**Battery-electric compact tractor for vineyards and orchards**

**Who needs it and why**
- Contract growers and builders of front-mounted implements. They are short of drivers and work narrow rows, often on wet ground.
- It works rows without a driver. A person can also ride and take over.

**Business**
- 100 tractors a year; works cost aim €55,000 each.
- We are a sheet-metal and welding shop. There is no budget for press or moulding tools, and for four foundry patterns at most.

**Size and mass**
- Width up to 2.0 m.
- Height up to 2.5 m at work, and 2.0 m for sheds.
- Turning radius on the centre line up to 2.0 m.
- Ground clearance at least 100 mm.
- Up to 2,100 kg ready for work, ballast included.

**Work**
- At least 13 km/h on farm tracks.
- Tows 1,000 kg up and down 15 % slopes, and holds it there when parked.
- All four corners stay on the ground with one of them on a 200 mm bank.
- Lifts a 300 kg implement at the front, and gives it 9 kW at 3,000 rpm.
- Carries a driver of 1,000 N, and 1,000 N on the drawbar.

**Energy**
- 96 V class, to suit customers' chargers.
- 4 hours of work, then back at work within 10 minutes, by one person without a hoist.

**Must mate with**
- Implements with a 30 mm cross bar and two SPA belts.
- Half-inch ISO 7241 A hydraulic couplers.
- Trailers with a 25 mm pin or a 50 mm ball.

**Safety and environment**
- Driver protection bears 20 N per kg of tractor on its top.
- No single electrical fault may defeat the emergency stop.
- Rain, dust and spray, from −10 to 40 °C.

# The design

## What the brief asks in forces

I size structure and drive for 1,900 kg, the sum of the pieces, although the mass budget is 1,650 kg.

- **Climbing 15 % with the trailer on soft ground** (8 % rolling resistance): 2,900 kg × 9.81 × (0.148 + 0.08) = 6.5 kN.
- **Descending on a hard track at top speed** (3 % rolling resistance): 2,900 × 9.81 × (0.148 − 0.03) × 4.1 m/s = 14 kW to be absorbed.
- **Roll-over:** 1,900 × 20 = 38 kN on top of the frame.

## Bending in the middle

Wet ground asks for twin tyres, which halve the load on each. They settle the steering.

| Option | At the brief's limits | Verdict |
|---|---|---|
| Steered front wheels | A 2.0 m radius turns the inner pair about 44°. A pair 581 mm wide and 570 mm long then reaches to about 200 mm from the centre line | Cuts into a frame 516 mm wide |
| Skid steering | Turns on the spot, but drags eight tyres sideways | Tears wet headlands |
| Frame hinged halfway | 660 / tan 20° = 1.81 m at 40° lock | Chosen |

With a 1,320 mm wheelbase, the tyres' outer corners still leave about 120 mm between front and rear at full lock. That spares a foot but not a leg, so at standstill the controller keeps the steering valve shut unless the seat switch is closed, and a shut-off valve in the same block cuts off the steering wheel's oil too; without a driver, the tractor steers only while it rolls. The shut-off valve is open without current, so neither a power failure nor an emergency stop cuts off the wheel on the move. Both stop the pump as well, and then only hands on the wheel can still bend the frame.

Two upright pins take the bend. Behind them, a 90 mm spindle in a bushed barrel lets the halves twist 12° each way. Battery and ballast, overhanging at opposite ends, together put about 4 kN m on the spindle, or 80 MPa at its 80 mm root.

One 50 mm cylinder steers. Pulling at 17.5 MPa it gives 25.8 kN on an arm that shrinks to 93 mm at lock, so 2.4 kN m. Scrubbing one axle's twin tyres at standstill takes about 0.7 × 10 kN × 0.16 m = 1.1 kN m.

## Ten minutes to a full battery

Filling 28.7 kWh in ten minutes would take 172 kW, so the battery is exchanged.

| Place | Result |
|---|---|
| Under the hood | 192 kg of cell modules must be craned out |
| Behind the seat, on a lift | The tractor sets its own battery down; chosen |

A parallelogram lowers the carrier by 267 mm. After 185 mm the upright box rests on a 100 mm stand, and the remaining travel frees its hooks. A small fixed pack then drives the tractor to the next stand, where two horns correct 45 mm of sideways error. The cylinder gives 34.4 kN × 0.135 m = 4.6 kN m, of which I count on 3.9. Battery and carrier, about 410 kg on a 343 mm link, need 1.4.

The price is balance. A 350 kg battery 1.05 m behind the rear axle takes 280 kg off the front one. Eighteen hook-on weights of about 19 kg restore it when no implement is mounted.

## One motor for each axle

A single motor would drive through the hinge, and a plain universal joint at 40° makes the shaft's speed swing between 0.77 and 1.31 times its mean. Four wheel motors double the traction motors and their inverters. I fit one 7.5 kW motor to each axle.

- **Reduction:** 94/18 × 90/18 = 26.1.
- **Torque:** 40 N m × 26.1 × 0.96 = 1.0 kN m an axle. The climb needs 0.92, or 0.96 with a driver.
- **Pull:** 7.0 kN from both axles.
- **Speed:** 3,600 rpm gives 14.8 km/h on 285 mm tyres.
- **Parking:** each 60 N m brake holds 5.5 kN at the ground, against 4.2 kN on the slope.

The gear stages lie level behind the axle, so the case's lowest lugs clear the ground by 114 mm.

If the outer twin tyre alone carries its side's 5 kN, the shaft's 55 mm hub seat sees 1.9 kN m, or 114 MPa. That asks for 42CrMo4; its fatigue strength, with torque, fillet, keyway and the rear axle's extra load in towing, is still to be worked out. A sealed 6212 bearing carries its outer end.

## Implement, belt and hitch

The hitch cylinder pulls 29.7 kN at 14 MPa on at least 154 mm: 4.6 kN m, of which I count on 4.4. A 300 kg implement centred 1 m ahead of the pivot needs 2.9.

The 10 kW belt motor sits on the hitch shaft and swings with the implement, so the belts keep their length. Slots give 20 mm for tightening.

## The folding roll bar

The posts are 55 × 55 × 8 tube. Half of 38 kN on a 223 mm lever bends each by 4.2 kN m: about 250 MPa, or 265 with the compression, against a yield of 355. Two plates a side ring an 80 mm cross tube and take that moment into the frame. With a 5 mm wall, one weld corner on that tube would see an estimated 385 MPa, above yield. Its 8 mm wall makes it 1.35 times as strong in bending and 1.45 times in torsion, so the corner sees at most 385 / 1.35 = 285 MPa. The hoop folds back 75° on two bolts after two pins are drawn.

## Pieces for a shop without presses

| Pieces | Material | Process and what it asks |
|---|---|---|
| Frames, hitch, lift, roll bar | S355; rear frame sides S235 | Laser-cut plate, sawn or bent tube, welded; threads drilled and tapped in jigs |
| Hood, fenders | DC01, 2 mm | Laser-cut and folded; flat faces, straight bends |
| Decks, dash tower | S235, 3 to 4 mm | Laser-cut and folded |
| Gear cases | Ductile iron | Sand-cast, 2° draft; one pattern serves all four halves |
| Ballast | Cast iron | Sand-cast from two patterns |
| Gears and gear shafts | 16MnCr5 | Turned, hobbed, case-hardened, ground |
| Rims | DC01 | Spun halves, welded back to back |
| Sensor pod, controller case | PA12 | Printed from powder; no mould |

The cost aim decides the shared case pattern and the folded skins. Motors, inverters, cylinders, differentials, cells, cameras and seat are bought.

## Power, water and the stop circuit

All lines between the halves pass two entry frames with fourteen ways, and hang in a loop over the centre joint under a steel guard. One coolant loop serves the inverters, the traction and belt motors and the brake resistor; its header tank is the highest point.

The motors are the service brake. When the battery cannot take the energy, a resistor absorbs 15 kW for 60 s, then 3 kW.

Two stop buttons lie in series in each of two separate channels. One relay breaks the plus and the other the minus of brakes, valves and drives, so either alone stops the tractor.

Cameras look ahead, along the rows and behind. A satellite receiver sits in the pod.

## Building and servicing

Front frame, joint and rear frame come first. The closed transaxles rise into open slots from below. Hitch, battery lift, deck with tower, units under the hood, panels, seat, roll bar and fenders follow, then wheels, ballast and battery. The hood swings up to show both header tanks and the service switch. A socket reaches the inner wheel bolts past the outer wheel's flange once that wheel is off.

## Check against the brief

The model below still lacks the longer slot that the rock stop needs. That slot, the proof of the roll bar's weld corner, the sums still owed and the buyer's word on mean load and cold charging hold up its release.

| Target | Verdict |
|---|---|
| Width 2.0 m | Met: 1.80 m |
| Height 2.5 m; 2.0 m for sheds | Met: 2.21 m over the beacon; 1.77 m folded |
| Turning radius 2.0 m | Met: 1.81 m |
| Clearance 100 mm | 114 mm on unloaded tyres, which may sink by 14 mm; pressure to be set for that and tested loaded |
| Mass 2,100 kg | Met by the pieces' sum (1,900 kg), though it overruns the budget of 1,650 kg; to be weighed |
| 13 km/h | Met: 14.8 km/h, and 14 with the tyres sunk by 14 mm |
| 1,000 kg on 15 % | Torque for parking met. For climbing, 1.0 kN m against 0.96 rests on an assumed 8 % rolling resistance: the motors' heat on a long climb must be worked out, and grip tested. If the battery cannot take the energy, descent at full speed lasts less than 60 s: the controller slows the tractor to 3 kW / 3.36 kN = 0.9 m/s while the resistor still takes 15 kW |
| 200 mm bank | Met straight ahead: needs 9.5° of 12°; one tyre of a pair may hang free. Just missed at full lock, where a bank on the inside of the bend needs slightly more than 12°: the rock stop's slot must be longer, and its length and the room for tyres and hoses worked out |
| 300 kg; 9 kW | Met: 4.4 kN m against 2.9; 31 N m at 3,000 rpm is 9.7 kW, or 9.2 after the belts' usual 5 % loss |
| Seat and drawbar, 1,000 N each | To be tested |
| 96 V; 4 h | 96 V class met (102 V); 4 h holds up to a mean of 28.7 × 0.95 / 4 = 6.8 kW, to be tested. Missed at a steady 9 kW for the implement, which alone empties the battery in 3 h: it needs more cells, or the buyer's consent to a lower mean load |
| 10 minutes, one person | To be tested |
| Bar, belts, couplers, trailers | Met: 31 mm fork slots, two SPA grooves, half-inch ISO 7241 A couplers, and a 26 mm drawbar hole for the pin or the ball's shank |
| 20 N per kg | Not shown yet: 285 MPa at the worst weld corner against 355 is an estimate to be proved, and the S235 frame sides round the cross tube have no sum so far; both before the test |
| Stop under a single fault | To be tested; the two channels are laid out for it |
| Weather | To be tested. Open at −10 °C: iron phosphate cells must not be charged below 0 °C, and neither the battery nor the fixed pack has a heater; both need one, or a warm charging place if the buyer agrees |
| Four patterns, no press or moulding tools | Met: three patterns, and a core box for the gear case |
| €55,000 | Not costed; served by folded skins, one case pattern and bought units |

Trade-offs I accept, the first only once it is proved:
- The cross tube's worst weld corner is only estimated, at 285 MPa, and must be proved first. The 8 mm walls of posts and cross tube cost 10 kg over 5 mm ones.
- The drawbar sits on the battery carrier, so towing loads pass through the lift's links.
- All loads at their peaks would draw 530 A through a 400 A fuse, so the controller keeps such peaks to 10 s.
- With neither ballast nor implement the front axle is light, and may lift on a climb with a trailer. With a driver and its centre as high as 0.8 m, a 15 % slope takes 1,600 × 0.8 × 0.148 / 1.32 = 144 kg off that axle, and the trailer (2.2 kN × 0.33 m + 1 kN × 1.40 m) / 1.32 m = 1.6 kN, or 165 kg. An implement of 200 kg, centred 1 m ahead of the hitch's pivot, puts 200 × 2.65 / 1.32 = 400 kg on it, and the weights about 600. So before the tractor tows or takes a slope, its hitch carries the weights or at least such an implement; a plate on the drawbar says so, and the manual and the check before a driverless run, both still to be written, must too.

design.py (build123d, millimetres) builds the pieces and their assembly, and ends with product, the parts list, where each made piece names the folder of its shop programs. Its other words: bodies: what moves as one, the first standing still; joins: how the copies of a body hold; joints: a tree, each at 0 in the pose drawn; stops: copies that meet at the end of a range; loops: pins that close a linkage; couples: gears, screws, belts and cables; rolls: how it runs on the floor; cables: drawn only; order: each copy with the way it comes from, and how far; show: about six seconds of the product at work; along: threaded on before the wire is fixed; carries: the load of its use; yearly: how many are made in a year; spec: the ratings, loads, sizes and flows of such a product; drives: what moves each axis; tools: tool points with their payload. Part 1 of 6:

FILE: design.py
"""Battery-electric articulated orchard tractor: two frame halves on a steering and oscillating joint
a transaxle and motor in each, a front hitch with ballast, and a lift that carries a swappable battery."""

import math
from functools import cache

from build123d import *

# The nose points to -x, the driver's left is -y, the origin lies on the ground under the steering axis.
# Sizes of the rear half are given as if the tractor stood straight.

# Stock
SKIN, PANEL, TRAY, WALL, EAR, SLAB, WEB = 2, 3, 4, 8, 12, 20, 25
BEND = {SKIN: 2.5, PANEL: 4, TRAY: 5, WALL: 12}  # inside bend radius of each thickness
TUBE_PLAY, SEAM = 0.3, 0.1  # round a tube in a plate; in a welded or glued seam
GROMMET, WIDE_GROMMET = 20, 40  # holes where cables pass through sheet
CLEAR = {3: 3.4, 4: 4.5, 5: 5.5, 6: 6.6, 8: 9, 10: 11, 12: 13.5, 16: 17.5}  # clearance holes
CLINCH = {4: 5.4, 6: 8.7}  # holes for self-clinching nuts

# Stance
AXLE_X, AXLE_Z = 660, 285
TRACKS = (450, 765)  # inner and outer wheel from the centre line
STEERED, STEER, ROCK = 6, 40, 12  # bend of the frame as it stands, full lock, oscillation
SIDES = (-1, 1)  # left, right

# Wheels: tyre 23 x 10.5-12, rim 12 x 8.5, five bolts on a 114.3 circle
TYRE_R, TYRE_W, LUG_H, LUGS = 285, 266, 18, 18
BEAD_R, BEAD_W, BEAD_GRIP, RIM_R = 152, 108, 2.5, 168
WHEEL_PCD, WHEEL_BOLTS, PILOT_D, PILOT_HOLE, HUB_D = 114.3, 5, 70, 70.8, 150
RIM_SECTION = [(PILOT_HOLE / 2, PANEL), (106, PANEL, 8), (128, 22, 8), (130, 48, 11), (BEAD_R - PANEL, 66, 8),
               (BEAD_R - PANEL, BEAD_W + PANEL, 9), (RIM_R - 5, BEAD_W + PANEL, 6), (RIM_R - 2, BEAD_W + 10)]  # outer face of a rim half
DUAL_TUBE, DUAL_SETBACK, DUAL_RECESS = (80, 12.5), 1, 15  # diameter and wall; its end behind the flange's face; depth of its pilot bore
DUAL_L = TRACKS[1] - TRACKS[0] - 2 * PANEL - EAR - DUAL_SETBACK

# Transaxle, 26 : 1 in two spur stages
FIRST, FINAL = (2, 18, 94), (3, 18, 90)  # module, pinion teeth, wheel teeth
COUNTER_X = FINAL[0] * (FINAL[1] + FINAL[2]) / 2
INPUT_X = COUNTER_X + FIRST[0] * (FIRST[1] + FIRST[2]) / 2
BACKLASH = 0.12
FINAL_Z, FIRST_Z = (-48, -12), (15, 43)  # faces of the two wheels along the axle
CASE_ROOM, CASE_WALL, CASE_FACE, CASE_LUG, DRAFT = 58, 8, 85, 16, 2
AXLE_PAD_R, AXLE_WALL, AXLE_WALL_R, PAD_FILLET = 89, 15, (118, 144), 4  # the wall that bears the wheels' moment, and the radii between which it thins
CASE_HULL = [(0, 0, 145), (INPUT_X + 56, -58, 30), (INPUT_X + 56, 58, 30)]  # circles that the gear room wraps
CASE_BOLTS = [(x, s * y) for x, y in ((-141, 82), (-48, 156), (116, 145), (240, 123), (342, 105)) for s in SIDES]
CASE_DOWELS = [(178, s * 132) for s in SIDES]
CASE_PLUGS = [(110, 45), (0, 122)]  # filler and breather on the left half, level and drain on the right
DIFF_BEARING, COUNTER_BEARING, INPUT_BEARING, WHEEL_BEARING = (50, 80, 16), (30, 62, 16), (25, 52, 15), (60, 110, 22)
BEARINGS = {6010: DIFF_BEARING, 6206: COUNTER_BEARING, 6205: INPUT_BEARING, 6212: WHEEL_BEARING}
TIGHT, SLIDING, LEAD_IN = 0.012, 0.015, 1  # the turning inner rings are k5 on their shafts, the outer rings slide in H7; chamfer of their seats
HUB_GRIP, END_FLOAT = 0.05, 0.2  # interference of a ground, keyed hub; room behind each bearing in the case
INPUT_SEAL, WHEEL_SEAL = (25, 40, 7), (80, 110, 10)
DIFF_D, DIFF_FLANGE, DIFF_PCD = 124, 176, 150
DIFF_BORE, DIFF_END, JOURNAL_PLAY = 36, 80, 0.05  # the half shafts' inner ends run in these bores of the differential
SPLINE, SPLINE_SHIFT, SPLINE_PLAY = (1.5, 20), 0.8, 0.06  # involute spline JIS D 2001, 33 x 20 x 1.5, 20 degrees, flank fit
SPLINE_D, SPLINE_HOLE = 32.7, (33.45, 30)  # its tips on the shaft; roots and tips in the side gear
SPIGOT_D, SPIGOT_H = 90, 4  # of the axle tubes, motors and brakes
MOTOR_D, MOTOR_L, MOTOR_PAD, MOTOR_FLANGE = 170, 158, 166, 12
MOTOR_PORTS = [40, 120]  # stubs of the water jacket, from the flange
MOTOR_BOLTS = [(a * 69, b * 69) for a in SIDES for b in SIDES]
TUBE_BORE, TUBE_END, TUBE_BELL, TUBE_FLANGE_D = 76, 410, 126, 172
TUBE_BOLTS = [(a * 36, b * 63) for a in SIDES for b in SIDES]
AXLE_BOLTS = [(a * 80, b * 29) for a in SIDES for b in SIDES]
HUB_Z, HUB_FACE, HUB_END, HUB_BORE = 392, TRACKS[0] - PANEL, 459, 55
KEYS = {"input": (6, 6, 25, 3.5), "counter": (10, 8, 32, 5), "hub": (16, 7, 50, 4.7), "pulley": (8, 7, 32, 4)}  # DIN 6885, the hub's in the low form: width, height, length, depth in the shaft
INPUT_D, INPUT_END, INPUT_KEY_Z, COUNTER_SEAT, COUNTER_KEY_Z, HUB_KEY_Z = 20, 122, 104, 32, 36, 429

# Frames
FRAME_IN = 250
FRAME_OUT = FRAME_IN + WALL
SILL_Z, DECK, SEAT_DECK = 165, 562, 770
FRONT_END, TONGUE_Z = -120, (180, 525)  # front half's bulkhead; undersides of its two tongues
YOKE_PLAY = 1.5  # between the tongues, for the errors of two weldments and their coats
CROSS_X, CROSS_Z, CROSS_TUBE = -580, 485, (60, 80, 5)
NOSE_WALL_X = -900
SKIRT_BOLTS, DECK_BOLTS = ([(x, 528) for x in xs] for xs in ((-980, -880), (-760, -470)))
SKIRT = [(-1104, 552, 6), (-1104, 500, 10), (-1040, 470, 20), (-1000, 470, 20), (-862, 506, 8), (-862, 552, 6)]
WEB_X, SPINDLE_Z, SPINDLE_D, BARREL = 60, 320, 90, (110, 390)
BARREL_D, BUSH_D, BUSH_FLANGE = 130, 100, 6
SPINDLE_ROOT, SPINDLE_FILLET, SPINDLE_PLAY = 80, 4, 0.3  # the play allows for the barrel's shrinkage at its welds
REAR_NOSE, REAR_KNEE, REAR_MID, REAR_END = 120, 290, 362, 1056
ROCK_STOP_R, ROCK_STOP_D, ROCK_STOP_X = 130, 60, (WEB_X + 2, REAR_MID + WALL + 6)
ROCK_STOP_PLAY = 3  # to each flank of its slot, for the errors of two weldments: only the slot's ends touch it
WALL_TUBE, WALL_TUBES = (60, 60, 5), (442, 712)  # size and heights of the tubes that carry the lift towers' loads from the rear wall to the sides
OUTRIGGER_X, OUTRIGGER_Z, OUTRIGGER_TUBE = 765, 658, (80, 80, 8)
SEAT_DECK_BOLTS = [(x, 734) for x in (470, 640, 960)]
FOOT_Z, FOOT_X, FOOT_OUT = 395, (-345, -132), 430  # the steps; at full lock they leave 120 mm for a foot
WELL_X, WELL_Y, WELL_LIP = (-300, 20), (172, 280), 40  # the driver's feet rest on the deck beside the tower, and turn with it
TAIL_PAD, TAIL_BOLTS = (-132, -88, 150, 276), [(-104, 195), (-104, 250)]  # under the deck's tail, on the bulkhead's corners
GUARD_Z, GUARD_REACH, GUARD_BOLTS = 795, 200, [(s * 55, 820) for s in SIDES]  # the guard over the hoses and cables that cross the joint

# Pivots and cylinders
STUB_D, STUB_L, STUB_PCD, STUB_FLANGE = 30, 33, 62, 10
PIVOT_BUSH = (30, 38, 20, 46, 4)  # bore, outside, length, flange, its thickness
SHAFT_D = 60
ROCKSHAFT_L = 2 * (FRAME_IN - PIVOT_BUSH[4]) - 1
ARM_IN = 216
CARRIER_TUBE_L = 2 * (ARM_IN - PIVOT_BUSH[4]) - 1
PIN_D, PIN_PLAY, EYE_GAP, EAR_REACH = 25, 0.2, 32, 45
PIN_HEAD, KEEPER_R = (52, 7), 19.5  # a screw through the head keeps each pin from turning in its ears
EAR_Y = (EYE_GAP + EAR) / 2
TOWER_Y = EAR_Y + EAR + 1
RAMS = {"steering": (50, 25, 168, 422), "hitch": (60, 30, 100, 305), "lift": (50, 30, 129, 373)}  # bore, rod, stroke, closed length; their ends are the stops
RAM_WALL, PORT_BOSS, RAM_SENSOR = 5, 10, 110  # the last: where the stroke sensor's plug lies along the barrel
STEER_ARM, STEER_Z = 130, 485
HITCH, HITCH_CRANK, HITCH_RAM_Y, HITCH_RANGE = (-985, 300), (-994, 465), -152, (-23, 12)
FORK, FORK_BAR_D, FORK_BAR_L, HITCH_LOCK = (-1175, 300), 30, 472, (-1120, 262)
LIFT, LIFT_END, LINK_RISE, LINK_RAM, LIFT_RAM_Z, LIFT_DROP = (1115, 330), (1440, 440), 500, 170, 410, 46
PTO, PTO_Y, PTO_D, PULLEY_D, BELT_TAKE_UP = (-1092, 406), 100, 28, 112, 20

# Ballast
WEIGHT_T = 80
WEIGHT_BAR = (60, 80, 4)
BARS = [(-1916, 458, 55), (-1629, 458, 55), (-1282, 346, ARM_IN - 1)]  # x, z, and where the first weight starts across
FRONT_WEIGHT = [(-150, -112, 14), (-31, -120, 10), (-31, 40, 3), (31, 40, 3), (31, 8, 6), (54, 8, 8), (54, 88, 12), (6, 162, 16), (-102, 162, 16), (-150, 80, 14)]
WEIGHT_GRIP = [(-104, 100, 10), (10, 100, 10), (-10, 138, 10), (-84, 138, 10)]
WEIGHT_RECESS = [(-132, 8, 12), (-50, 8, 12), (-50, 80, 12), (-132, 72, 12)], 20, SIDES  # outline, depth, faces
WEIGHT_ROD = (-75, -20)
MOUNT_RIB, MOUNT_RIBS, MOUNT_RIB_Z = 28, (-88, 36), (455, 548)  # the side mount stands off for the left foot well
SIDE_BAR, SIDE_BAR_L = (-215, 578, FRAME_OUT + MOUNT_RIB + EAR), 3 * WEIGHT_T + 4
ROD_LENGTHS = (630, 630, 950, 270)  # retaining rods of the three front bars and the side bar
SIDE_WEIGHT = [(-196, -132, 22), (-31, -132, 14), (-31, 40, 3), (31, 40, 3), (31, 8, 6), (58, 8, 8), (58, 112, 18), (4, 112, 6), (-6, 168, 22), (-160, 168, 26), (-168, 108, 6), (-196, 108, 20)]
SIDE_GRIP = [(-140, 112, 10), (-24, 112, 10), (-28, 146, 10), (-136, 146, 10)]
SIDE_RECESS = [(-172, -106, 20), (-54, -106, 20), (-54, 86, 20), (-172, 86, 20)], WEIGHT_T / 2 - 4, [-1]

# Hood: corners of its inside on the left
NOSE_X = -1226
BROW, SHOULDER, CHIN = (NOSE_X, -254, 1064), (NOSE_X, -310, 930), (-1176, -198, 498)
HIP, TAIL, CROWN_X, CROWN_Z, WAIST = (-356, -310, 1122), (-60, -260, 1126), -274, 1251, (-333, 889)
GRILLE_WINDOW = [(24, 998), (204, 1016), (196, 905), (266, 910), (194, 676), (168, 674), (152, 546), (90, 546), (93, 630), (30, 630), (30, 715), (54, 719), (74, 835), (24, 832)]
SPINE_SCREW = (0, 640)
NOSE_SCREWS = [(0, 516), SPINE_SCREW, (0, 888), *[(s * y, z) for y, z in ((254, 794), (172, 522)) for s in SIDES]]
BROW_SCREW, STEREO = (226, 1036), (80, 1036)
VENT = [(-1171, 926), (-1044, 950), (-1116, 702), (-1144, 688)]
VENT_CAMERA, VENT_SCREWS = (-1125, 850), [(-1204, 880), (-1122, 668)]
SEAM_Z, SEAM_SCREWS, SEAM_END = (836, 880), (-1005, -945, -644, -380), -345
SEAM_LEG = [(-1025, SEAM_Z[0]), (-1085, 600)]  # the side panel's edge behind the vent
SILL, SILL_TOP, SILL_SCREWS = (-1030, -576), 672, (-1010, -800, -596)
FLANK_FEET, HAUNCH_AT = (-1000, -790, -600), [(-112, 1012), (-112, 1094)]
LOWER_STUDS, CHIN_STUDS, SILL_STUDS = [(-1050, 590), (-555, 660), (-537, 612)], [(-1146, 525), (-1112, 540)], (-990, -600)  # screws in the panels, to which leads are tied
COWL_FOOT, COWL_BROW, COWL_END = (-1182, 236), (-1166, 220, 1150), (-560, 244)
HEAD_LAMP_Y, HEAD_LAMP, ANTENNA = 136, (164, 62), (-1119, 168)
HAND_HOLD, HOOD_OPENING = -352, (-1160, -620, 215)  # the opening lies under the cowl
HINGE_R, HINGE_W, CATCH_STROKE, CATCH_STUDS = 6, 44, 11, [(-39, s * 30) for s in SIDES]  # the hood swings up about its brow
STRUT, STRUT_FOOT, STRUT_HEAD, STRUT_Y, STRUT_LUG = (8, 18, 200, 485), -1018, -870, 218, 26  # gas spring: rod, tube, stroke, length; x of its lugs on shelf and hood
GRILLE_EAR = (850, 916, 32)  # behind the vents: foot, top and reach
BAFFLE_CHEEK = (940, 13, 15)  # where it meets the grille: foot, way in from the hood, corner relief
GRILLE_SLOT, GRILLE_PITCH, GRILLE_BRIDGE = 9, 12, (118, 5)
TOWER_IN, TOWER_FRONT, TOWER_BACK = 165, -475, -70
TOWER_STUDS = [(-135, 860), (-86, 850), (-86, 915)]  # screws in its left side, to which the harness is tied
WHEEL_AT, WHEEL_RAKE, WHEEL_R, COLUMN_L = (135, 0, 1185), 42, 178, 380
DISPLAY_AT, DISPLAY_RAKE, DISPLAY = (-190, 0, 1388), 24, (280, 176, 38)

# Fenders: inside faces on the left
FENDER_IN, FENDER_OUT, FENDER_TOP_Y = 264, 568, 503
FENDER_HEM, FENDER_CREASE, FENDER_TOP = 568, 882, 990
FENDER_FRONT = (298, 460, 612)  # x at hem, crease and top
FENDER_SEAM, FENDER_REAR = 815, (955, 1066, 1052, 1018)  # x at hem, knee, crease and top
FENDER_JOINT = 635  # height of the seam under the tail
FENDER_SCREWS = [(477, 631), (780, 634)]  # the second one's nut lies inside the outrigger's end
TAIL_SCREWS = [(859, 828), (854, 675), (1030, 822)]
SPLASH_SCREWS, SPLASH_BOLTS = (315, 500), [(338, 260), (338, 500)]

# Roll bar
ROPS_Y, ROPS_TUBE, ROPS_WALL, ROPS_R = 460, 50, 4, 190
POST_TUBE, POST_WALL, CHEEK = 55, 8, 8
CHEEK_RIM, POST_BOLTS_AT = (28, 18), (35, 215)  # the cheeks' ring beside and under the outrigger; the bolts from the post's foot
POST_KNEE, POST_RAKES, POST_LEGS = (958, 1130), (25, 3), (455, 150)
FOLD_AT, FOLD, HOOP_RAKE, HOOP_H, HOOP_TAIL = (968, 1365), 75, 10, 708, 55
LOCK_Z, HINGE_HOLE, HINGE_GAP, SLEEVE = 70, 16.5, POST_TUBE, (21.3, 3.2)
POD, POD_AT = (378, 270), 30  # width and depth; how far its middle lies behind the tube
POD_BODY, POD_LID = 40, 48
WORK_LAMP_Y, TAIL_LAMP_Z, BOTTLE_Z, BOTTLE_D = 244, 345, 165, 76

# Seat
SEAT_FRONT, SEAT_W, SEAT_PAN, RAIL_Y, RAIL_BOLTS = 318, 240, 842, 150, (340, 900)
SEAT_SEAM = [(120, 900), (112, 1140), (130, 1260), (165, 1340)]  # y and z
RAIL_FEET = [(x, s * RAIL_Y) for x in RAIL_BOLTS for s in SIDES]

# Battery
BOX_FRONT, BOX_W, BOX_FOOT, BOX_FLOOR, BOX_TOP = 1503, 516, 285, 388, 1143
BOX_REAR, BOX_BULGE, BOX_KNEES = 1904, 1972, (850, 968)
EYE_X, EYES = 1672, [(116, 1202, 34, 18), (219, 1176, 24, 10), (408, 1170, 24, 10)]  # y, z, outer and inner radius
STUD_X, STUD_D, STUD_REACH, STUD_Z, STUD_Y = 1450, 22, 56, (612, 1030), (343, 62)  # category 1 link pins
HORN_Z, HORN_REACH, HORN_FLARE, BUMPER_X = 470, 170, 45, 1497  # guides that lead the hook plates in; the carrier's edges that meet the box
BEAM_Z, BEAM_TUBE = 550, (60, 60, 5)
MODULE, MODULE_X, MODULE_Y = (310, 224, 262), 1710, (-357, -119, 119, 357)
MODULE_POLES, POLE_Z, SENSE_Z = 70, 210, 120  # minus toward -y, plus toward +y; the sensing plug
BOX_LEVELS = (BOX_FLOOR + PANEL, 672, 953)  # floor and two shelves
DOCK_X, LATCH_AT, LATCH_STROKE, SEAT_SWITCHES, PLUG_Y, SOCKET_Z = 1454, (-130, 680), 22, [(-222, 625), (-222, 705)], 140, 720
DRAWBAR_Z, DRAWBAR_END = 330, 2060
TOWING_PLATE, TOWING_PLATE_X = (60, 70, 1), 1960  # between the battery and the trailer's coupling

# Units under the hood: middle (x, y) and size
SHELF_Z, SHELF_X = 833, (-1045, -490)
SHELF_TIE, TIE_TAB = (186, 790), (200, 44)  # y and z of the screws that brace the shelf against the tower's sides; reach and height of their tabs
COOLER_X, COOLER, COOLER_BASE, COOLER_PORTS = -1120, (36, 320, 430), (200, 30), [(0, 414), (130, 414)]  # its outlet and inlet, y and height
BAFFLE_X, BAFFLE_TOP, BAFFLE_GAP, BAFFLE_LEADS, HORN_AT = -1104, 1012, 5, [(s * 225, 870) for s in SIDES], (-228, 950)
HOSE_BORE, HOSE_D, HOSE_GRIP = 10, 16, 26  # coolant hose 10 x 3, and how far it goes over each stub
TANK_AT, TANK, TANK_INLET, TANK_SCREWS = (-420, 995), (100, 130, 76), (20, 20), [(s * 32, -32) for s in SIDES]  # header tanks outside the tower's sides: x and z of their bottoms
PACK_AT, PACK = (-885, 0), (220, 290, 210)
PUMP_AT, PUMP = (-640, -62), (260, 190, 240)
VALVE_AT, VALVE = (-640, 102), (240, 100, 110)
ACCU_AT, ACCU = (-225, 98), (210, 125, 180)
HATCH_AT, HATCH, HATCH_HOLES = (-222, 728), (274, 310), [(a * 126, b * 105) for a in SIDES for b in SIDES]
FUSES_AT, FUSES = (120, 805), (70, 100, 36)  # y and z on the tower's back
ENTRY_AT, ENTRY, ENTRY_SCREWS, ENTRY_T = (-45, 624), (148, 52), [(s * 90, 0) for s in SIDES], 16  # y and z; the window
ENTRY_WAYS = [(60 - 20 * (k // 2), 24 * (k % 2) - 12, d) for k, d in enumerate((16, 16, 10, 10, 12, 5, 12, 6, 7, 7, 12, 5, 16, 16))]  # y, z and diameter of what crosses the centre joint
COLD_AT, COLD = (-765, -108), (530, 200, 16)
INVERTER, INVERTER_PITCH, REAR_INVERTER_AT = (150, 190, 66), 162, (915, 550)
REAR_COLD_T, REAR_COLD_PORTS, PORT_BLOCK, PORT_HEIGHT = 18, (-40, 40), 26, 26  # the stubs stand off the frame for hose and clamp
RESISTOR_AT, RESISTOR = (170, 400), (140, 340, 110)  # y and z behind the rear bulkhead
RESISTOR_PORTS = [(-20, -10), (30, 80)]  # inlet and outlet of its water jacket, from its middle
CONTACTOR_AT, CONTACTOR = (-605, 112), (190, 190, 100)
CONVERTER_AT, CONVERTER = (-780, 112), (130, 190, 56)
CONTROL_AT, CONTROL, BOARD, BOARD_Z = (-945, 112), (150, 120, 44), (130, 100, 1.6), 10
BOARD_HOLES = [(a * 59, b * 44) for a in SIDES for b in SIDES]
COMPUTER_AT, COMPUTER = (-290, 860), (200, 130, 60)
MANAGER_AT, MANAGER = (1770, 0), (140, 420, 100)
SEAT_LEAD, FENDER_LEADS = (600, 205), (900, 684)  # ways through the seat deck and the rear sides
LEVER_AT, LEVER_PIVOT, LEVER_SWING = (670, 370), 26, 20  # the drive lever on the right fender
PTO_SWITCH_AT, LIFT_SWITCHES_AT, HORN_BUTTON_AT = (655, 460), [(715, 460), (775, 460)], (775, 390)  # beside it; the lift switches work front hitch and couplers

X, Y, Z = Vector(1, 0, 0), Vector(0, 1, 0), Vector(0, 0, 1)
CUT = Mode.SUBTRACT
BASE = (Align.CENTER, Align.CENTER, Align.MIN)


# ---------------------------------------------------------------- features

def spot(at, way, across=None):
    """A place whose z axis points along way."""
    return Location(Plane(Vector(at), x_dir=across, z_dir=Vector(way)))


def polar(d, count, start=0):
    return [(d / 2 * math.cos(a), d / 2 * math.sin(a)) for a in (math.radians(start + 360 * k / count) for k in range(count))]


def rounded(points, closed=True):
    """Lines through (u, v) points, with an arc at each point that has a radius as its third number."""
    corners, edges, ends = [Vector(*p[:2]) for p in points], [], []
    for k, (here, point) in enumerate(zip(corners, points)):
        if len(point) < 3:
            ends.append((here, here))
            continue
        back, on = (corners[k - 1] - here).normalized(), (corners[(k + 1) % len(corners)] - here).normalized()
        half, r = math.radians(back.get_angle(on)) / 2, point[2]
        ends.append((here + back * (r / math.tan(half)), here + on * (r / math.tan(half))))
        edges.append(Edge.make_three_point_arc(ends[-1][0], here + (back + on).normalized() * (r / math.sin(half) - r), ends[-1][1]))
    runs = zip(ends, ends[1:] + ends[:closed])
    return Wire(edges + [Edge.make_line(a[1], b[0]) for a, b in runs if (a[1] - b[0]).length > 1e-6])


def feet(size, at=(0, 0), inset=10):
    """The four screws at the corners of a unit."""
    return [(at[0] + a * (size[0] / 2 - inset), at[1] + b * (size[1] / 2 - inset)) for a in SIDES for b in SIDES]


def outline(points, mode=Mode.ADD):
    turn = sum(a[0] * b[1] - a[1] * b[0] for a, b in zip(points, [*points[1:], points[0]]))
    add(Face(rounded(points if turn > 0 else points[::-1])), mode=mode)


def both_sides(points):
    """A whole outline from its half at u >= 0."""
    return [*points, *[(-p[0], *p[1:]) for p in reversed(points) if p[0]]]


def wrap(circles):
    """The outline that a band takes round circles (u, v, r), given anticlockwise."""
    marks = []
    for (x0, y0, r0), (x1, y1, r1) in zip(circles, circles[1:] + circles[:1]):
        marks.append(math.atan2(y1 - y0, x1 - x0) - math.acos((r0 - r1) / math.hypot(x1 - x0, y1 - y0)))
    on = lambda c, a: (c[0] + c[2] * math.cos(a), c[1] + c[2] * math.sin(a))
    edges = []
    for k, circle in enumerate(circles):
        start, end = marks[k - 1], marks[k]
        edges.append(Edge.make_three_point_arc(on(circle, start), on(circle, start + (end - start) % math.tau / 2), on(circle, end)))
        edges.append(Edge.make_line(on(circle, end), on(circles[(k + 1) % len(circles)], end)))
    add(Face(Wire(edges)))


def holes(d, points, mode=CUT):
    with Locations(*points):
        Circle(d / 2, mode=mode)


def window(u0, u1, v0, v1, r=10, mode=CUT):
    with Locations(((u0 + u1) / 2, (v0 + v1) / 2)):
        RectangleRounded(abs(u1 - u0), abs(v1 - v0), r, mode=mode)


def pierce(d, places, depth=12):
    """Holes along the z axes of the places, depth to each side."""
    with Locations(*places):
        Cylinder(d / 2, 2 * depth, mode=CUT)


def pad(length, width, z0, z1, r=4, at=(0, 0), mode=Mode.ADD):
    with BuildSketch(Plane.XY.offset(z0)) as plan:
        with Locations(at):
            RectangleRounded(length, width, r)
    extrude(plan.sketch, z1 - z0, mode=mode)


def boss(d, z0, z1, points=((0, 0),), mode=Mode.ADD):
    with Locations(*[(*p, min(z0, z1)) for p in points]):
        Cylinder(d / 2, abs(z1 - z0), align=BASE, mode=mode)


def rod(d, a, b, mode=Mode.ADD):
    with Locations(spot(a, Vector(b) - Vector(a))):
        Cylinder(d / 2, (Vector(b) - Vector(a)).length, align=BASE, mode=mode)


def turned(section, mode=Mode.ADD):
    """A body of revolution about z from its (radius, z) section."""
    with BuildSketch(Plane.XZ) as half:
        outline(section)
    revolve(half.sketch, Axis.Z, mode=mode)


def stepped(start, *steps, bore=0, edge=1):
    """Section of a shaft from start through (diameter, to z) steps, both ends chamfered; a third number is the fillet where a step begins."""
    points, z = [], start
    for d, to, *fillet_r in steps:
        points += [(d / 2, z, *fillet_r), (d / 2, to)]
        z = to
    (r0, z0), (r1, z1) = points[0], points[-1]
    points = [(r0 - edge, z0), (r0, z0 + edge), *points[1:-1], (r1, z1 - edge), (r1 - edge, z1)]
    if not bore:
        return [(0, z0), *points, (0, z1)]
    r = bore / 2
    return [(r, z0 + edge / 2), (r + edge / 2, z0), *points, (r + edge / 2, z1), (r, z1 - edge / 2)]


def lead_in(d, at, z, way):
    """Chamfers the mouth of a bore that runs from z along way."""
    with Locations(spot((*at, z - way), Z * way)):
        Cone(d / 2 + LEAD_IN + 1, d / 2, LEAD_IN + 1, align=BASE, mode=CUT)


def box_tube(size, length):
    """Rectangular tube along y about the origin; size is along x, along z, and the wall."""
    w, h, wall = size
    with BuildSketch(Plane.XZ) as section:
        RectangleRounded(w, h, 2 * wall)
        RectangleRounded(w - 2 * wall, h - 2 * wall, wall, mode=CUT)
    extrude(section.sketch, length / 2, both=True)


def toothed(module, teeth, angle=20, backlash=BACKLASH, shift=0, tip=None, root=None):
    """Outline of an involute gear with a tooth on +x; a spline gives its own tip or root radius."""
    pitch, pressure = module * teeth / 2, math.radians(angle)
    base, tip, root = pitch * math.cos(pressure), tip or pitch + (1 + shift) * module, root or pitch - (1.25 - shift) * module
    roll = lambda a: math.tan(a) - a
    half = lambda r: (module * (math.pi / 2 + 2 * shift * math.tan(pressure)) - backlash) / (2 * pitch) + roll(pressure) - roll(math.acos(min(base / r, 1)))
    foot = max(base, root + 0.4 * module)
    floor = min(half(foot) + 0.36 * module / root, 0.94 * math.pi / teeth)
    flank = [(root, floor), (root + 0.3 * (foot - root), half(foot) + 0.22 * (floor - half(foot))), *[(r, half(r)) for r in (foot, 0.6 * foot + 0.4 * tip, tip)]]
    ring = [*[(r, -a) for r, a in flank], (tip, 0), *flank[::-1], (root, math.pi / teeth)]
    points = [(r * math.cos(a + k * math.tau / teeth), r * math.sin(a + k * math.tau / teeth)) for k in range(teeth) for r, a in ring]
    points.append(points[0])
    return Face(Wire([Edge.make_three_point_arc(*points[k:k + 3]) for k in range(0, len(points) - 1, 2)]))


def cut_teeth(module, teeth, z0, z1, **form):
    gaps = Face(Wire.make_circle(module * (teeth / 2 + 2)), [toothed(module, teeth, **form).outer_wire()])
    extrude(Pos(0, 0, z0) * gaps, z1 - z0, dir=Z, mode=CUT)


def key_seat(key, d, z):
    """The closed keyway of a shaft, on its +x side."""
    width, _, length, depth = KEYS[key]
    with BuildSketch(Plane.YZ.offset(d / 2 - depth)) as seat:
        with Locations((0, z)):
            SlotOverall(length, width, rotation=90)
    extrude(seat.sketch, depth + 1, mode=CUT)


def keyway_top(key, d):
    return d / 2 + KEYS[key][1] - KEYS[key][3] + 0.3


def keyway(key, d, z0, z1):
    """The through keyway of a hub, on its +x side."""
    with Locations((0, 0, z0)):
        Box(keyway_top(key, d), KEYS[key][0], z1 - z0, align=(Align.MIN, Align.CENTER, Align.MIN), mode=CUT)


def folded(t, toward, *faces):
    """Folded sheet of thickness t on flat faces given by their corners. It lies on the side toward of the first face;
    each later face starts with two corners on an edge of an earlier one, and is bent from it there."""
    faces = [[Vector(p) for p in face] for face in faces]
    sides = lambda face: list(zip(face, face[1:] + face[:1]))
    normal = lambda face: sum((a.cross(b) for a, b in sides(face)), Vector()).normalized()
    along = lambda p, a, b: (p - a).cross((b - a).normalized()).length < 0.01
    if normal(faces[0]).dot(Vector(toward)) < 0:
        faces[0].reverse()
    setbacks, bends = [[0.0] * len(face) for face in faces], []
    for child, face in enumerate(faces[1:], 1):
        root = (face[0] + face[1]) / 2
        parent, k, a, b = next((i, k, a, b) for i in range(child) for k, (a, b) in enumerate(sides(faces[i]))
                               if along(face[0], a, b) and along(face[1], a, b) and (root - a).dot(root - b) < 0)
        if (face[1] - face[0]).dot(b - a) > 0:
            face[:] = [face[1], face[0], *face[:1:-1]]
        line, n, turned_to = (b - a).normalized(), normal(faces[parent]), normal(face)
        away = turned_to.dot(line.cross(n)) > 0
        radius, angle = BEND[t] + (0 if away else t), n.get_angle(turned_to)
        setbacks[parent][k] = setbacks[child][0] = radius * math.tan(math.radians(angle) / 2)
        bends.append((parent, k, child, line, n, angle, -radius if away else radius))
    for i, face in enumerate(faces):  # seams that close on themselves keep a gap for the weld
        for k, (a, b) in enumerate(sides(face)):
            if not setbacks[i][k] and any(other is not face and along(p, a, b) and along(q, a, b) for other in faces for p, q in sides(other)):
                setbacks[i][k] = 0.3
    flats = []
    for face, back in zip(faces, setbacks):
        inward = [normal(face).cross((b - a).normalized()) for a, b in sides(face)]
        flat = []
        for k, corner in enumerate(face):
            c = inward[k - 1].dot(inward[k])
            flat.append([corner + (inward[k - 1] * (back[k - 1] - c * back[k]) + inward[k] * (back[k] - c * back[k - 1])) / (1 - c * c)] * 2)
        flats.append(flat)
    solids = []
    for parent, k, child, line, n, angle, radius in bends:
        ends = [(flats[parent][k], 1), (flats[parent][(k + 1) % len(flats[parent])], 0), (flats[child][1], 0), (flats[child][0], 1)]
        reach = [corner[end].dot(line) for corner, end in ends]
        span = (max(reach[0], reach[2]) + 1, min(reach[1], reach[3]) - 1)
        marks = [corner[end] + line * (span[i % 2] - reach[i]) for i, (corner, end) in enumerate(ends)]
        for (corner, end), mark in zip(ends, marks):
            if (corner[end] - mark).length < 6 * t:
                corner[end] = mark
        strip = Face(Wire.make_polygon([marks[0], marks[1], marks[1] + n * t, marks[0] + n * t]))
        solids.append(Solid.revolve(strip, angle, Axis(marks[0] + n * radius, line if radius < 0 else -line)))
    bent = {(parent, k) for parent, k, *_ in bends} | {(child, 0) for child in range(1, len(faces))}
    for i, (face, flat) in enumerate(zip(faces, flats)):
        corners = []
        for k, (a, b) in enumerate(flat):
            kept = [p for p, edge in ((a, (k - 1) % len(flat)), (b, k)) if (i, edge) in bent]
            corners += kept if len(kept) == 2 and (a - b).length > 1e-4 else kept[:1] or [a]
        solids.append(Solid.extrude(Face(Wire.make_polygon(corners)), normal(face) * t))
    add(solids[-1].fuse(*solids[:-1], tol=1e-5))


def slope(a, b, c):
    """The plane through three points on the left: gives its point at (x, z), out from it if asked, and its normal."""
    a = Vector(a)
    n = (Vector(b) - a).cross(Vector(c) - a).normalized()
    n = n if n.Y < 0 else -n
    return (lambda x, z, out=0: Vector(x, a.Y - (n.X * (x - a.X) + n.Z * (z - a.Z)) / n.Y, z) + n * out), n


def flip(p, side=1):
    """A point or direction of the left side, on that side."""
    p = Vector(p)
    return Vector(p.X, -side * p.Y, p.Z)


def span(p, q):
    """The face that two corners on the left make with their partners on the right."""
    return [Vector(p), flip(p), flip(q), Vector(q)]


def cut_through(points, way, depth=8):
    """A window through sheet, from corners in space."""
    way = Vector(way).normalized()
    extrude(Face(Wire.make_polygon([Vector(p) - way * depth for p in points])), 2 * depth, dir=way, mode=CUT)


def mirrored(left):
    with BuildPart() as right:
        add(mirror(left, Plane.XZ, mode=Mode.PRIVATE))
    return right.part


def cushion(sections):
    """A soft body through sections, each a closed run of points."""
    add(Solid.make_loft([Wire([Edge.make_spline([Vector(p) for p in s], periodic=True, parameters=list(range(len(s) + 1)))]) for s in sections]))


# ---------------------------------------------------------------- hood and dash

flank, FLANK_N = slope(SHOULDER, HIP, CHIN)
cheek, _ = slope(SHOULDER, HIP, BROW)
haunch, HAUNCH_N = slope(HIP, flank(*WAIST), TAIL)
CROWN = cheek(CROWN_X, CROWN_Z)
HOOD_N = (CROWN - Vector(BROW)).cross(Y).normalized()
RAKE_N = (Vector(CHIN) - Vector(SHOULDER)).cross(-Y).normalized()
DASH_END = Vector(TOWER_BACK + PANEL, 0, TAIL[2] + 2)
DASH_N = (DASH_END - CROWN).cross(Y).normalized()


def hood_top(x, y, out=0):
    return Vector(x, y, BROW[2] - (x - NOSE_X) * HOOD_N.X / HOOD_N.Z) + HOOD_N * out


def nose(y, z, out=0):
    """A place on the back of the nose plate, looking forward."""
    n = -X if z >= SHOULDER[2] else RAKE_N
    return spot(Vector(NOSE_X - (z - SHOULDER[2]) * n.Z / n.X, y, z) + n * out, n, -Y)


def on_flank(x, z, out, side=-1):
    return spot(flip(flank(x, z, out), side), flip(FLANK_N, side))


def dash(down, y):
    """A place on the dash, so far down its slope."""
    way = Y.cross(DASH_N)
    return spot(Vector(CROWN.X, y, CROWN.Z) + way * down, DASH_N, Y)


NOSE_FACE = spot((NOSE_X, 0, SHOULDER[2]), RAKE_N - X, -Y) * Pos(0, -SHOULDER[2], 0)
BROW_SCREWS = [nose(s * BROW_SCREW[0], BROW_SCREW[1], PANEL) for s in SIDES]
EAR_SCREWS = [on_flank(*VENT_SCREWS[0], SKIN, s) for s in SIDES]
STEREO_TAPS = [(s * 34, 2) for s in SIDES]
STEREO_SCREWS = [(y, STEREO[1]) for y, _ in STEREO_TAPS]
HOOD_CATCH = spot(hood_top(HAND_HOLD, 0), HOOD_N, Y.cross(HOOD_N))
HOOD_AXIS = hood_top(NOSE_X + PANEL + HINGE_R, 0) - Z * (HINGE_R / HOOD_N.Z)
STRUT_LUGS = [spot((STRUT_FOOT, 0, SHELF_Z), -Y, X), spot(hood_top(STRUT_HEAD, 0), Y, Y.cross(HOOD_N))]
STRUT_PINS = [(lug * Pos(0, STRUT_LUG)).position + Y * STRUT_Y for lug in STRUT_LUGS]
HAUNCH_SCREWS = [spot(flip(haunch(*p, SKIN), s), flip(HAUNCH_N, s)) for s in SIDES for p in HAUNCH_AT]
COWL = [hood_top(COWL_FOOT[0], -COWL_FOOT[1], SKIN), Vector(COWL_BROW[0], -COWL_BROW[1], COWL_BROW[2]), hood_top(COWL_END[0], -COWL_END[1], SKIN + 12)]
COWL_FRONT_N, COWL_TOP_N = (COWL[1] - COWL[0]).cross(Y).normalized(), (COWL[2] - COWL[1]).cross(Y).normalized()
cowl_side, COWL_SIDE_N = slope(*COWL)
COWL_FRONT = spot((COWL[0] + COWL[1]) / 2 - Y * (COWL[0].Y + COWL[1].Y) / 2 + COWL_FRONT_N * SKIN, COWL_FRONT_N, -Y)
HEAD_LAMPS = [COWL_FRONT * Pos(s * HEAD_LAMP_Y, -2) for s in SIDES]
HEAD_LAMP_SCREWS = [(s * (HEAD_LAMP[0] / 2 - 6), 0) for s in SIDES]
MARKER = [(-1150, 1138), (-980, 1156), (-980, 1134), (-1144, 1098)]
ROOF_LIGHT = [(-1092, -62), (-1092, -204), (-900, -210)]
COLUMN = spot(WHEEL_AT, (math.sin(math.radians(WHEEL_RAKE)), 0, math.cos(math.radians(WHEEL_RAKE))), Y)
COLUMN_FOOT = COLUMN * Pos(0, 0, -COLUMN_L)
COLUMN_BOLTS = [(a * 52, b * 30) for a in SIDES for b in SIDES]
SCREEN = spot(DISPLAY_AT, (math.cos(math.radians(DISPLAY_RAKE)), 0, math.sin(math.radians(DISPLAY_RAKE))), Y)
VESA = [(a * 37.5, b * 37.5) for a in SIDES for b in SIDES]  # VESA 75
DASH_STOP, DASH_KEY, DASH_LEAD = dash(165, 190), dash(165, -190), dash(150, 0)


def cowl_top(x, y, out=0):
    return Vector(x, y, COWL[1].Z - (x - COWL[1].X) * COWL_TOP_N.X / COWL_TOP_N.Z) + COWL_TOP_N * out


def grown(points, by):
    """A convex outline with its edges moved out."""
    face = Face(Wire.make_polygon(points))
    return Face(face.outer_wire().offset_2d(by, Kind.ARC))


ANTENNAS = [spot(cowl_top(ANTENNA[0], s * ANTENNA[1], SKIN), COWL_TOP_N, Y) for s in SIDES]


def make_nose_plate():
    brow, shoulder, chin = (Vector(p) - Y * SKIN for p in (BROW, SHOULDER, CHIN))
    with BuildPart() as plate:
        folded(PANEL, -X, span(shoulder, chin), span(shoulder, brow + Z * SKIN))
        with BuildSketch(NOSE_FACE):
            for s in SIDES:
                outline([(s * y, z, 3) for y, z in GRILLE_WINDOW])
                with Locations((s * STEREO[0], STEREO[1])):
                    RectangleRounded(46, 28, 5)
        extrude(amount=60, both=True, mode=CUT)
        pierce(CLEAR[6], [nose(*p) for p in NOSE_SCREWS] + BROW_SCREWS)
        pierce(10, [nose(*p) for p in STEREO_SCREWS])
    return plate.part


def window_reach(z):
    """How far the nose plate's window reaches in and out, over a slot at this height."""
    edges = list(zip(GRILLE_WINDOW, GRILLE_WINDOW[1:] + GRILLE_WINDOW[:1]))
    ys = [y0 + (y1 - y0) * (h - z0) / (z1 - z0) for h in (z - GRILLE_SLOT / 2, z + GRILLE_SLOT / 2) for (y0, z0), (y1, z1) in edges if (z0 > h) != (z1 > h)]
    return min(ys), max(ys)


def make_grille():
    """Slotted black plate behind the nose plate; it carries the nose, the hood's hinges and the stereo camera. The cooler's air leaves through it."""
    brow, shoulder, chin = Vector(BROW) + Y * 7, *(Vector(p) - Y * (SKIN / FLANK_N.Y) for p in (SHOULDER, CHIN))
    (bridge, web), (*heights, reach) = GRILLE_BRIDGE, GRILLE_EAR
    foot, top = (chin + (shoulder - chin) * ((z - chin.Z) / (shoulder.Z - chin.Z)) for z in heights)
    back = FLANK_N.cross(top - foot).normalized() * -reach
    ears = [[flip(p, s) for p in (foot, top, top + back, foot + back)] for s in SIDES]  # the side panels brace the nose through them, at the vents' front screws
    with BuildPart() as grille:
        folded(PANEL, X, span(shoulder, chin), span(shoulder, brow - Z * 10), *ears)
        for rows in (range(552, SHOULDER[2] - 12, GRILLE_PITCH), range(SHOULDER[2] + 18, BAFFLE_TOP - 10, GRILLE_PITCH)):
            face = nose(0, rows[0])
            with BuildSketch(face):
                for z in rows:
                    (inner, outer), up = window_reach(z), (nose(0, z).position - face.position).length
                    for y0, y1 in ((inner, bridge - web / 2), (bridge + web / 2, outer)):
                        with Locations(*[(s * (y0 + y1) / 2, up) for s in SIDES]):
                            SlotOverall(y1 - y0, GRILLE_SLOT)
            extrude(amount=6, both=True, mode=CUT)
        pierce(24, [nose(s * STEREO[0], STEREO[1] - 2) for s in SIDES])
        pierce(CLINCH[6], [nose(*p) for p in NOSE_SCREWS] + EAR_SCREWS)
        pierce(CLEAR[6], BROW_SCREWS)
        pierce(CLEAR[4], [nose(*p) for p in STEREO_SCREWS])
    return grille.part


def make_air_baffle():
    """Closes the bay round the cooler, so that its warm air cannot come back to the fan; its roof and cheeks brace the grille's brow."""
    inside = Y * BAFFLE_GAP
    shoulder_z = SHOULDER[2] + (BAFFLE_X - SHOULDER[0]) * (HIP[2] - SHOULDER[2]) / (HIP[0] - SHOULDER[0])
    half = [p + inside for p in (cheek(BAFFLE_X, BAFFLE_TOP), flank(BAFFLE_X, shoulder_z), flank(BAFFLE_X, DECK))]
    foot_z, set_in, relief = BAFFLE_CHEEK
    brow, top, foot = (cheek(NOSE_X + PANEL, z) + Y * set_in for z in (BAFFLE_TOP, BAFFLE_TOP - relief, foot_z))
    side = [half[0], brow + (half[0] - brow).normalized() * relief, top, foot, half[1] + (foot - half[1]).normalized() * 2 * SKIN]
    with BuildPart() as baffle:
        folded(SKIN, -X, half + [flip(p) for p in half[::-1]], span(half[0], brow), *[[flip(p, s) for p in side] for s in SIDES])
        with BuildSketch(Plane.YZ.offset(BAFFLE_X)):
            core, base = COOLER[1] / 2 + 1, COOLER_BASE[0] / 2 + 6
            outline(both_sides([(base, DECK - 1), (base, DECK + COOLER_BASE[1] - 1), (core, DECK + COOLER_BASE[1] - 1), (core, DECK + COOLER[2] + 1)]))
            holes(GROMMET, BAFFLE_LEADS, Mode.ADD)
            holes(16.3, [HORN_AT], Mode.ADD)
        extrude(amount=4, both=True, mode=CUT)
    return baffle.part


def make_grille_post():
    with BuildPart() as post:
        with BuildSketch(Plane.XZ):
            foot, top = nose(0, DECK, -PANEL).position, nose(0, 872, -PANEL).position
            outline([(foot.X + 0.04, DECK), (COOLER_X - 22, DECK), (COOLER_X - 22, 600), (top.X + 26, top.Z, 8), (top.X, top.Z)])
            nut = nose(*SPINE_SCREW, -PANEL).position
            holes(20, [(nut.X, nut.Z)])
        extrude(amount=TRAY / 2, both=True)
    return post.part


def make_hood():
    brow = hood_top(NOSE_X + PANEL + SKIN, 0)
    brow, shoulder = cheek(brow.X, brow.Z), Vector(SHOULDER)
    corner = [shoulder + (Vector(HIP) - shoulder).normalized() * 40, cheek(NOSE_X + 1, SHOULDER[2] + 6)]  # eased to swing past the side panel
    sides = [[flip(p, s) for p in face] for s in SIDES for face in ([brow, CROWN, HIP, *corner], [CROWN, HIP, TAIL])]
    front, back, half = HOOD_OPENING
    with BuildPart() as hood:
        folded(SKIN, Z, span(brow, CROWN), *sides)
        with BuildSketch(HOOD_CATCH):
            SlotOverall(110, 24, rotation=90)  # hand hold
            window((front - HAND_HOLD) / HOOD_N.Z, (back - HAND_HOLD) / HOOD_N.Z, -half, half, 20, Mode.ADD)
            holes(4, CATCH_STUDS, Mode.ADD)  # for flush studs
        extrude(amount=6, both=True, mode=CUT)
    return hood.part


def make_strut_lug():
    with BuildPart() as lug:
        with BuildSketch():
            outline([(-20, 0), (20, 0), (11, STRUT_LUG + 11, 10), (-11, STRUT_LUG + 11, 10)])
            holes(6, [(0, STRUT_LUG)])
        extrude(amount=WALL / 2, both=True)
    return lug.part


def make_cowl():
    """Closed on all four sides, and seam-welded all round over the hood's opening."""
    foot, brow, end = COWL
    heel = hood_top(COWL_END[0], 0, SKIN)
    heel = cowl_side(heel.X, heel.Z)
    with BuildPart() as cowl:
        folded(SKIN, Z, span(brow, end), span(brow, foot), *[[flip(p, s) for p in (brow, end, heel, foot)] for s in SIDES], span(end, heel))
        for s in SIDES:
            cut_through([flip(cowl_side(*p), s) for p in MARKER], flip(COWL_SIDE_N, s), 4)
            cut_through([flip(cowl_top(*p), s) for p in ROOF_LIGHT], COWL_TOP_N, 4)
        with BuildSketch(*HEAD_LAMPS):
            RectangleRounded(HEAD_LAMP[0] - 27, HEAD_LAMP[1] - 15, 8)
        extrude(amount=-4, mode=CUT)
        pierce(CLINCH[4], [lamp * Pos(*p) for lamp in HEAD_LAMPS for p in HEAD_LAMP_SCREWS], 4)
        pierce(16.3, [*ANTENNAS, COWL_FRONT * Pos(0, 10)], 4)
    return cowl.part


def lens(points, way):
    """Smoked sheet that lies behind a window with these corners."""
    with BuildPart() as sheet:
        extrude(grown(points, 3), SKIN, dir=-way)
    return sheet.part


def make_marker_lens_left():
    return lens([cowl_side(*p) for p in MARKER], COWL_SIDE_N)


def make_marker_lens_right():
    return mirrored(make_marker_lens_left())


def make_roof_lens_left():
    return lens([cowl_top(*p) for p in ROOF_LIGHT], COWL_TOP_N)


def make_roof_lens_right():
    return mirrored(make_roof_lens_left())


SEAM_HOLES = [(x, sum(SEAM_Z) / 2) for x in SEAM_SCREWS]


def make_side_panel_left():
    hip, waist = Vector(HIP), flank(*WAIST)
    hip += (waist - hip).normalized() * 2
    corners = [(-340, SEAM_Z[0]), *SEAM_LEG, (-1100, CHIN[2]), (CHIN[0] + 1, CHIN[2]), (NOSE_X + 1, SHOULDER[2] - 2)]
    with BuildPart() as panel:
        folded(SKIN, -Y, [hip, waist, *[flank(*p) for p in corners]], [hip, waist, haunch(-56, 984), haunch(TAIL[0], TAIL[2] - 2)])
        cut_through([flank(*p) for p in VENT], FLANK_N)
        for z in (578, 604, 630):  # louvres
            cut_through([flank(*p) for p in ((-1164, z - 10), (-1104, z), (-1104, z + 9), (-1164, z - 1))], FLANK_N)
        pierce(CLEAR[6], [on_flank(*p, 0) for p in SEAM_HOLES + VENT_SCREWS] + HAUNCH_SCREWS[:len(HAUNCH_AT)])
        pierce(CLINCH[6], [on_flank(*p, 0) for p in CHIN_STUDS])
    return panel.part


def make_side_panel_right():
    return mirrored(make_side_panel_left())

def make_vent_left():
    """Its slots lie ahead of the air baffle."""
    with BuildPart() as vent:
        extrude(grown([flank(*p) for p in (*VENT[:2], VENT_SCREWS[1], (VENT[3][0] - 2, VENT[3][1] - 4), VENT_SCREWS[0])], 10), SKIN, dir=-FLANK_N)
        for z in (*range(720, 820, 16), 890, 906):
            front, back = -1139 - (z - 688) * 0.113, min(-1124 + (z - 702) * 0.29, BAFFLE_X - 6)
            cut_through([flank(*p) for p in ((front, z), (back, z), (back, z + 5), (front, z + 5))], FLANK_N)
        pierce(16.3, [on_flank(*VENT_CAMERA, 0)])
        pierce(CLEAR[6], [on_flank(*VENT_SCREWS[0], 0)])
        pierce(CLINCH[6], [on_flank(*VENT_SCREWS[1], 0)])
    return vent.part


def make_vent_right():
    return mirrored(make_vent_left())


SEAM_WAY = (flank(1, 0) - flank(0, 0)).normalized()
SEAM_FACE = Plane(flank(*SEAM_HOLES[0]), SEAM_WAY, FLANK_N)


def make_seam_strip():
    """Along the seam and down behind the vent; turned over, it serves the right side."""
    flat = lambda x, z: tuple(SEAM_FACE.to_local_coords(flank(x, z)))[:2]
    (x0, z0), (x1, z1), top, foot, width = *SEAM_LEG, SEAM_Z[1] - 1, 650, 22
    leg = lambda z: x0 + (x1 - x0) * (z - z0) / (z1 - z0)
    corners = [(SEAM_END, z0 + 1), (SEAM_END, top), (leg(top) - width, top), (leg(foot) - width, foot), (leg(foot), foot), (x0, z0 + 1)]
    with BuildPart() as strip:
        with BuildSketch():
            outline([(*flat(*p), 3) for p in corners])
            holes(CLEAR[6], [flat(*p) for p in SEAM_HOLES])
        extrude(amount=SKIN / 2, both=True)
    return strip.part


def make_skirt():
    with BuildPart() as skirt:
        with BuildSketch(Plane.XZ):
            outline(SKIRT)
            holes(CLEAR[8], SKIRT_BOLTS)
        extrude(amount=SKIN / 2, both=True)
    return skirt.part


def flank_foot(x, side=-1):
    return spot(flip(flank(x, DECK) - Y * 26 + Z * SKIN, side), Z)


def make_lower_panel_left():
    corners = [(-1068, DECK), (-500, DECK), (-500, 617), (-508, 760), (-478, 786), (-335, 790), (-342, 878), (-1038, 878), (-1100, 610)]
    face = [flank(x, z + SKIN * (z == DECK)) for x, z in corners]
    foot = [flank(x, DECK + SKIN) for x in (-1035, -572)]
    with BuildPart() as panel:
        folded(SKIN, Y, face, [*foot, foot[1] - Y * 40, foot[0] - Y * 40])
        pierce(CLINCH[6], [on_flank(*p, 0) for p in SEAM_HOLES + LOWER_STUDS] + [on_flank(x, SILL_TOP + 18, 0) for x in SILL_SCREWS])
        pierce(CLEAR[6], [flank_foot(x) for x in FLANK_FEET], 5)
    return panel.part


def make_lower_panel_right():
    return mirrored(make_lower_panel_left())


SILL_OUT = SEAM_WAY.cross(Z)


def sill_stud(x, side=-1):
    return spot(flip(flank(x, SILL_TOP) + SILL_OUT * (30 + SKIN) - Z * 68, side), flip(SILL_OUT, side))


def make_sill_left():
    out = SILL_OUT
    root = [flank(x, SILL_TOP) for x in SILL]
    edge = [p + out * 30 - Z * 22 for p in root]
    hem = [Vector(p.X, p.Y, DECK + 10) for p in edge]
    lead = [edge[0] - Z * 6, hem[0], hem[0] - out * 22 - SEAM_WAY * 44, edge[0] - Z * 6 - out * 12 - SEAM_WAY * 24]
    with BuildPart() as sill:
        folded(SKIN, -Y, [*edge, hem[1], hem[0]], [*edge, root[1], root[0]], [*root, *[flank(x, SILL_TOP + 30) for x in SILL[::-1]]], lead)
        pierce(CLEAR[6], [on_flank(x, SILL_TOP + 18, 0) for x in SILL_SCREWS], 5)
        pierce(CLINCH[6], [sill_stud(x) for x in SILL_STUDS], 5)
    return sill.part


def make_sill_right():
    return mirrored(make_sill_left())


def make_dash():
    crown = Vector(CROWN.X, -254, CROWN.Z)
    with BuildPart() as panel:
        folded(PANEL, -Z, span(crown, DASH_END - Y * 254), span(crown, hood_top(HAND_HOLD + 14, -250)))  # the hood lies on this lip, and its catch goes under it
        pierce(22.3, [DASH_STOP, DASH_KEY])
        pierce(GROMMET, [DASH_LEAD])
    return panel.part


def tower_side(opening):
    top = [hood_top(-345, 0, -PANEL), Vector(CROWN.X - 3, 0, CROWN.Z - 4), DASH_END - Z * (PANEL / DASH_N.Z) + Y.cross(DASH_N) * (-PANEL / DASH_N.Z)]
    with BuildPart() as side:
        with BuildSketch(Plane.XZ):
            outline([(TOWER_FRONT, DECK), (TOWER_BACK, DECK), *[(p.X, p.Z) for p in top[::-1]], (TOWER_FRONT, 1000, 30)])
            window(-360, -160, 1005, 1125, 30)  # for the dash's leads
            with Locations(TANK_AT):
                holes(CLINCH[6], TANK_SCREWS)
                holes(24, [TANK_INLET])
            if opening:
                with Locations(HATCH_AT):
                    RectangleRounded(HATCH[0] - 44, HATCH[1] - 40, 30, mode=CUT)
                    holes(CLINCH[6], HATCH_HOLES)
            else:
                holes(CLEAR[6], feet(COMPUTER, COMPUTER_AT))
                holes(CLINCH[6], TOWER_STUDS)
        extrude(amount=PANEL / 2, both=True)
        out, face, middle = SIDES[opening], SHELF_X[1] + PANEL, TOWER_IN + PANEL / 2
        skin, tip = out * PANEL / 2, out * (TIE_TAB[0] - middle)
        with BuildSketch(Plane.XY.offset(SHELF_TIE[1])):  # a tab, bent outward, lies on the shelf's back leg
            outline([(TOWER_FRONT, -skin), (face, -skin, BEND[PANEL] + PANEL), (face, tip), (face + PANEL, tip), (face + PANEL, skin, BEND[PANEL]), (TOWER_FRONT, skin)])
        extrude(amount=TIE_TAB[1] / 2, both=True)
        pierce(CLEAR[6], [spot((face, out * (SHELF_TIE[0] - middle), SHELF_TIE[1]), X)], 5)
    return side.part


def make_tower_side():
    return tower_side(False)


def make_hatch_side():
    return tower_side(True)


def make_hatch():
    """Behind it lie the accumulator, the fuses and the computer."""
    with BuildPart() as hatch:
        with BuildSketch():
            RectangleRounded(*HATCH, 12)
            holes(CLEAR[6], HATCH_HOLES)
        extrude(amount=SKIN)
    return hatch.part


def entry_holes(screws, mode=CUT):
    """In a wall across the tractor: the window and the screw holes of a cable entry frame."""
    with Locations(ENTRY_AT):
        RectangleRounded(*ENTRY, 10, mode=mode)
    holes(screws, [(ENTRY_AT[0] + y, ENTRY_AT[1]) for y, _ in ENTRY_SCREWS], mode)


def make_tower_back():
    edge = lambda z: haunch(TOWER_BACK + PANEL, z)
    wing = [edge(1112), edge(990), haunch(-135, 990), haunch(-135, 1112)]
    half = [Vector(TOWER_BACK + PANEL, -TOWER_IN - PANEL, z) for z in (DECK, 940)] + [edge(990), edge(1112), Vector(TOWER_BACK + PANEL, -240, 1122)]
    with BuildPart() as back:
        folded(PANEL, -X, half + [flip(p) for p in half[::-1]], *[[flip(p, s) for p in wing] for s in SIDES])
        pierce(CLINCH[6], HAUNCH_SCREWS)
        with BuildSketch(Plane.YZ.offset(TOWER_BACK)):
            with Locations((0, WHEEL_AT[2] - (WHEEL_AT[0] - TOWER_BACK) / math.tan(math.radians(WHEEL_RAKE)))):
                SlotOverall(96, 54, rotation=90)
            entry_holes(CLINCH[6], Mode.ADD)
            holes(CLEAR[4], feet(FUSES, FUSES_AT), Mode.ADD)
            holes(CLINCH[6], GUARD_BOLTS, Mode.ADD)
        extrude(amount=6, both=True, mode=CUT)
    return back.part


def make_hose_guard():
    """Keeps the driver's boots off the lines that cross the joint, and their spray off the driver."""
    x = TOWER_BACK + PANEL + SKIN
    half = [(x, 80), (x + 12, TOWER_IN), (GUARD_REACH - 90, TOWER_IN), (GUARD_REACH, 80)]
    top = [Vector(u, -y, GUARD_Z) for u, y in half] + [Vector(u, y, GUARD_Z) for u, y in half[::-1]]
    skirts = [[flip(p, s) for p in (top[1], top[2], top[2] - X * 40 - Z * 95, top[1] - Z * 95)] for s in SIDES]
    with BuildPart() as guard:
        folded(SKIN, -Z, top, span(top[0], top[0] + Z * 42), *skirts)
        pierce(CLEAR[6], [spot((x, *p), X) for p in GUARD_BOLTS], 4)
    return guard.part


def make_column_plate():
    with BuildPart() as plate:
        with BuildSketch():
            Rectangle(2 * TOWER_IN, 100)
            holes(46, [(0, 0)])
            holes(8, COLUMN_BOLTS)
        extrude(amount=WALL)
    return plate.part


def make_display_stand():
    at = lambda u, v: (SCREEN * Pos(u, v)).position
    foot = [dash(down, -88).position + DASH_N * SEAM for down in (105, 50)]
    leg = [at(-88, 62), at(-88, -80), *foot, at(-88, 62) - X * 22]
    with BuildPart() as stand:
        folded(PANEL, -X, span(leg[0], leg[1]), *[[flip(p, s) for p in leg] for s in SIDES])
        pierce(CLEAR[4], [SCREEN * Pos(*p) for p in VESA])
        pierce(22, [SCREEN * Pos(0, -55)])
    return stand.part


# ---------------------------------------------------------------- fenders

def fender_point(level, y):
    return Vector(FENDER_FRONT[level], -y, (FENDER_HEM, FENDER_CREASE, FENDER_TOP)[level])


FENDER_N = (fender_point(1, 0) - fender_point(0, 0)).cross(Y).normalized()
SHOULDER_N = Vector(0, FENDER_CREASE - FENDER_TOP, FENDER_OUT - FENDER_TOP_Y).normalized()
CHARGE_PORT = spot(Vector(965, -(FENDER_OUT + FENDER_TOP_Y) / 2, (FENDER_CREASE + FENDER_TOP) / 2) + SHOULDER_N * SKIN, SHOULDER_N, X)


def splash_screw(y, side=-1):
    up = (fender_point(1, 0) - fender_point(0, 0)).normalized()
    return spot(flip(fender_point(0, y) + up * 34 + FENDER_N * SKIN, side), FENDER_N)


def on_fender(x, z, side=-1):
    return spot((x, side * (FENDER_OUT + SKIN), z), Y * side)
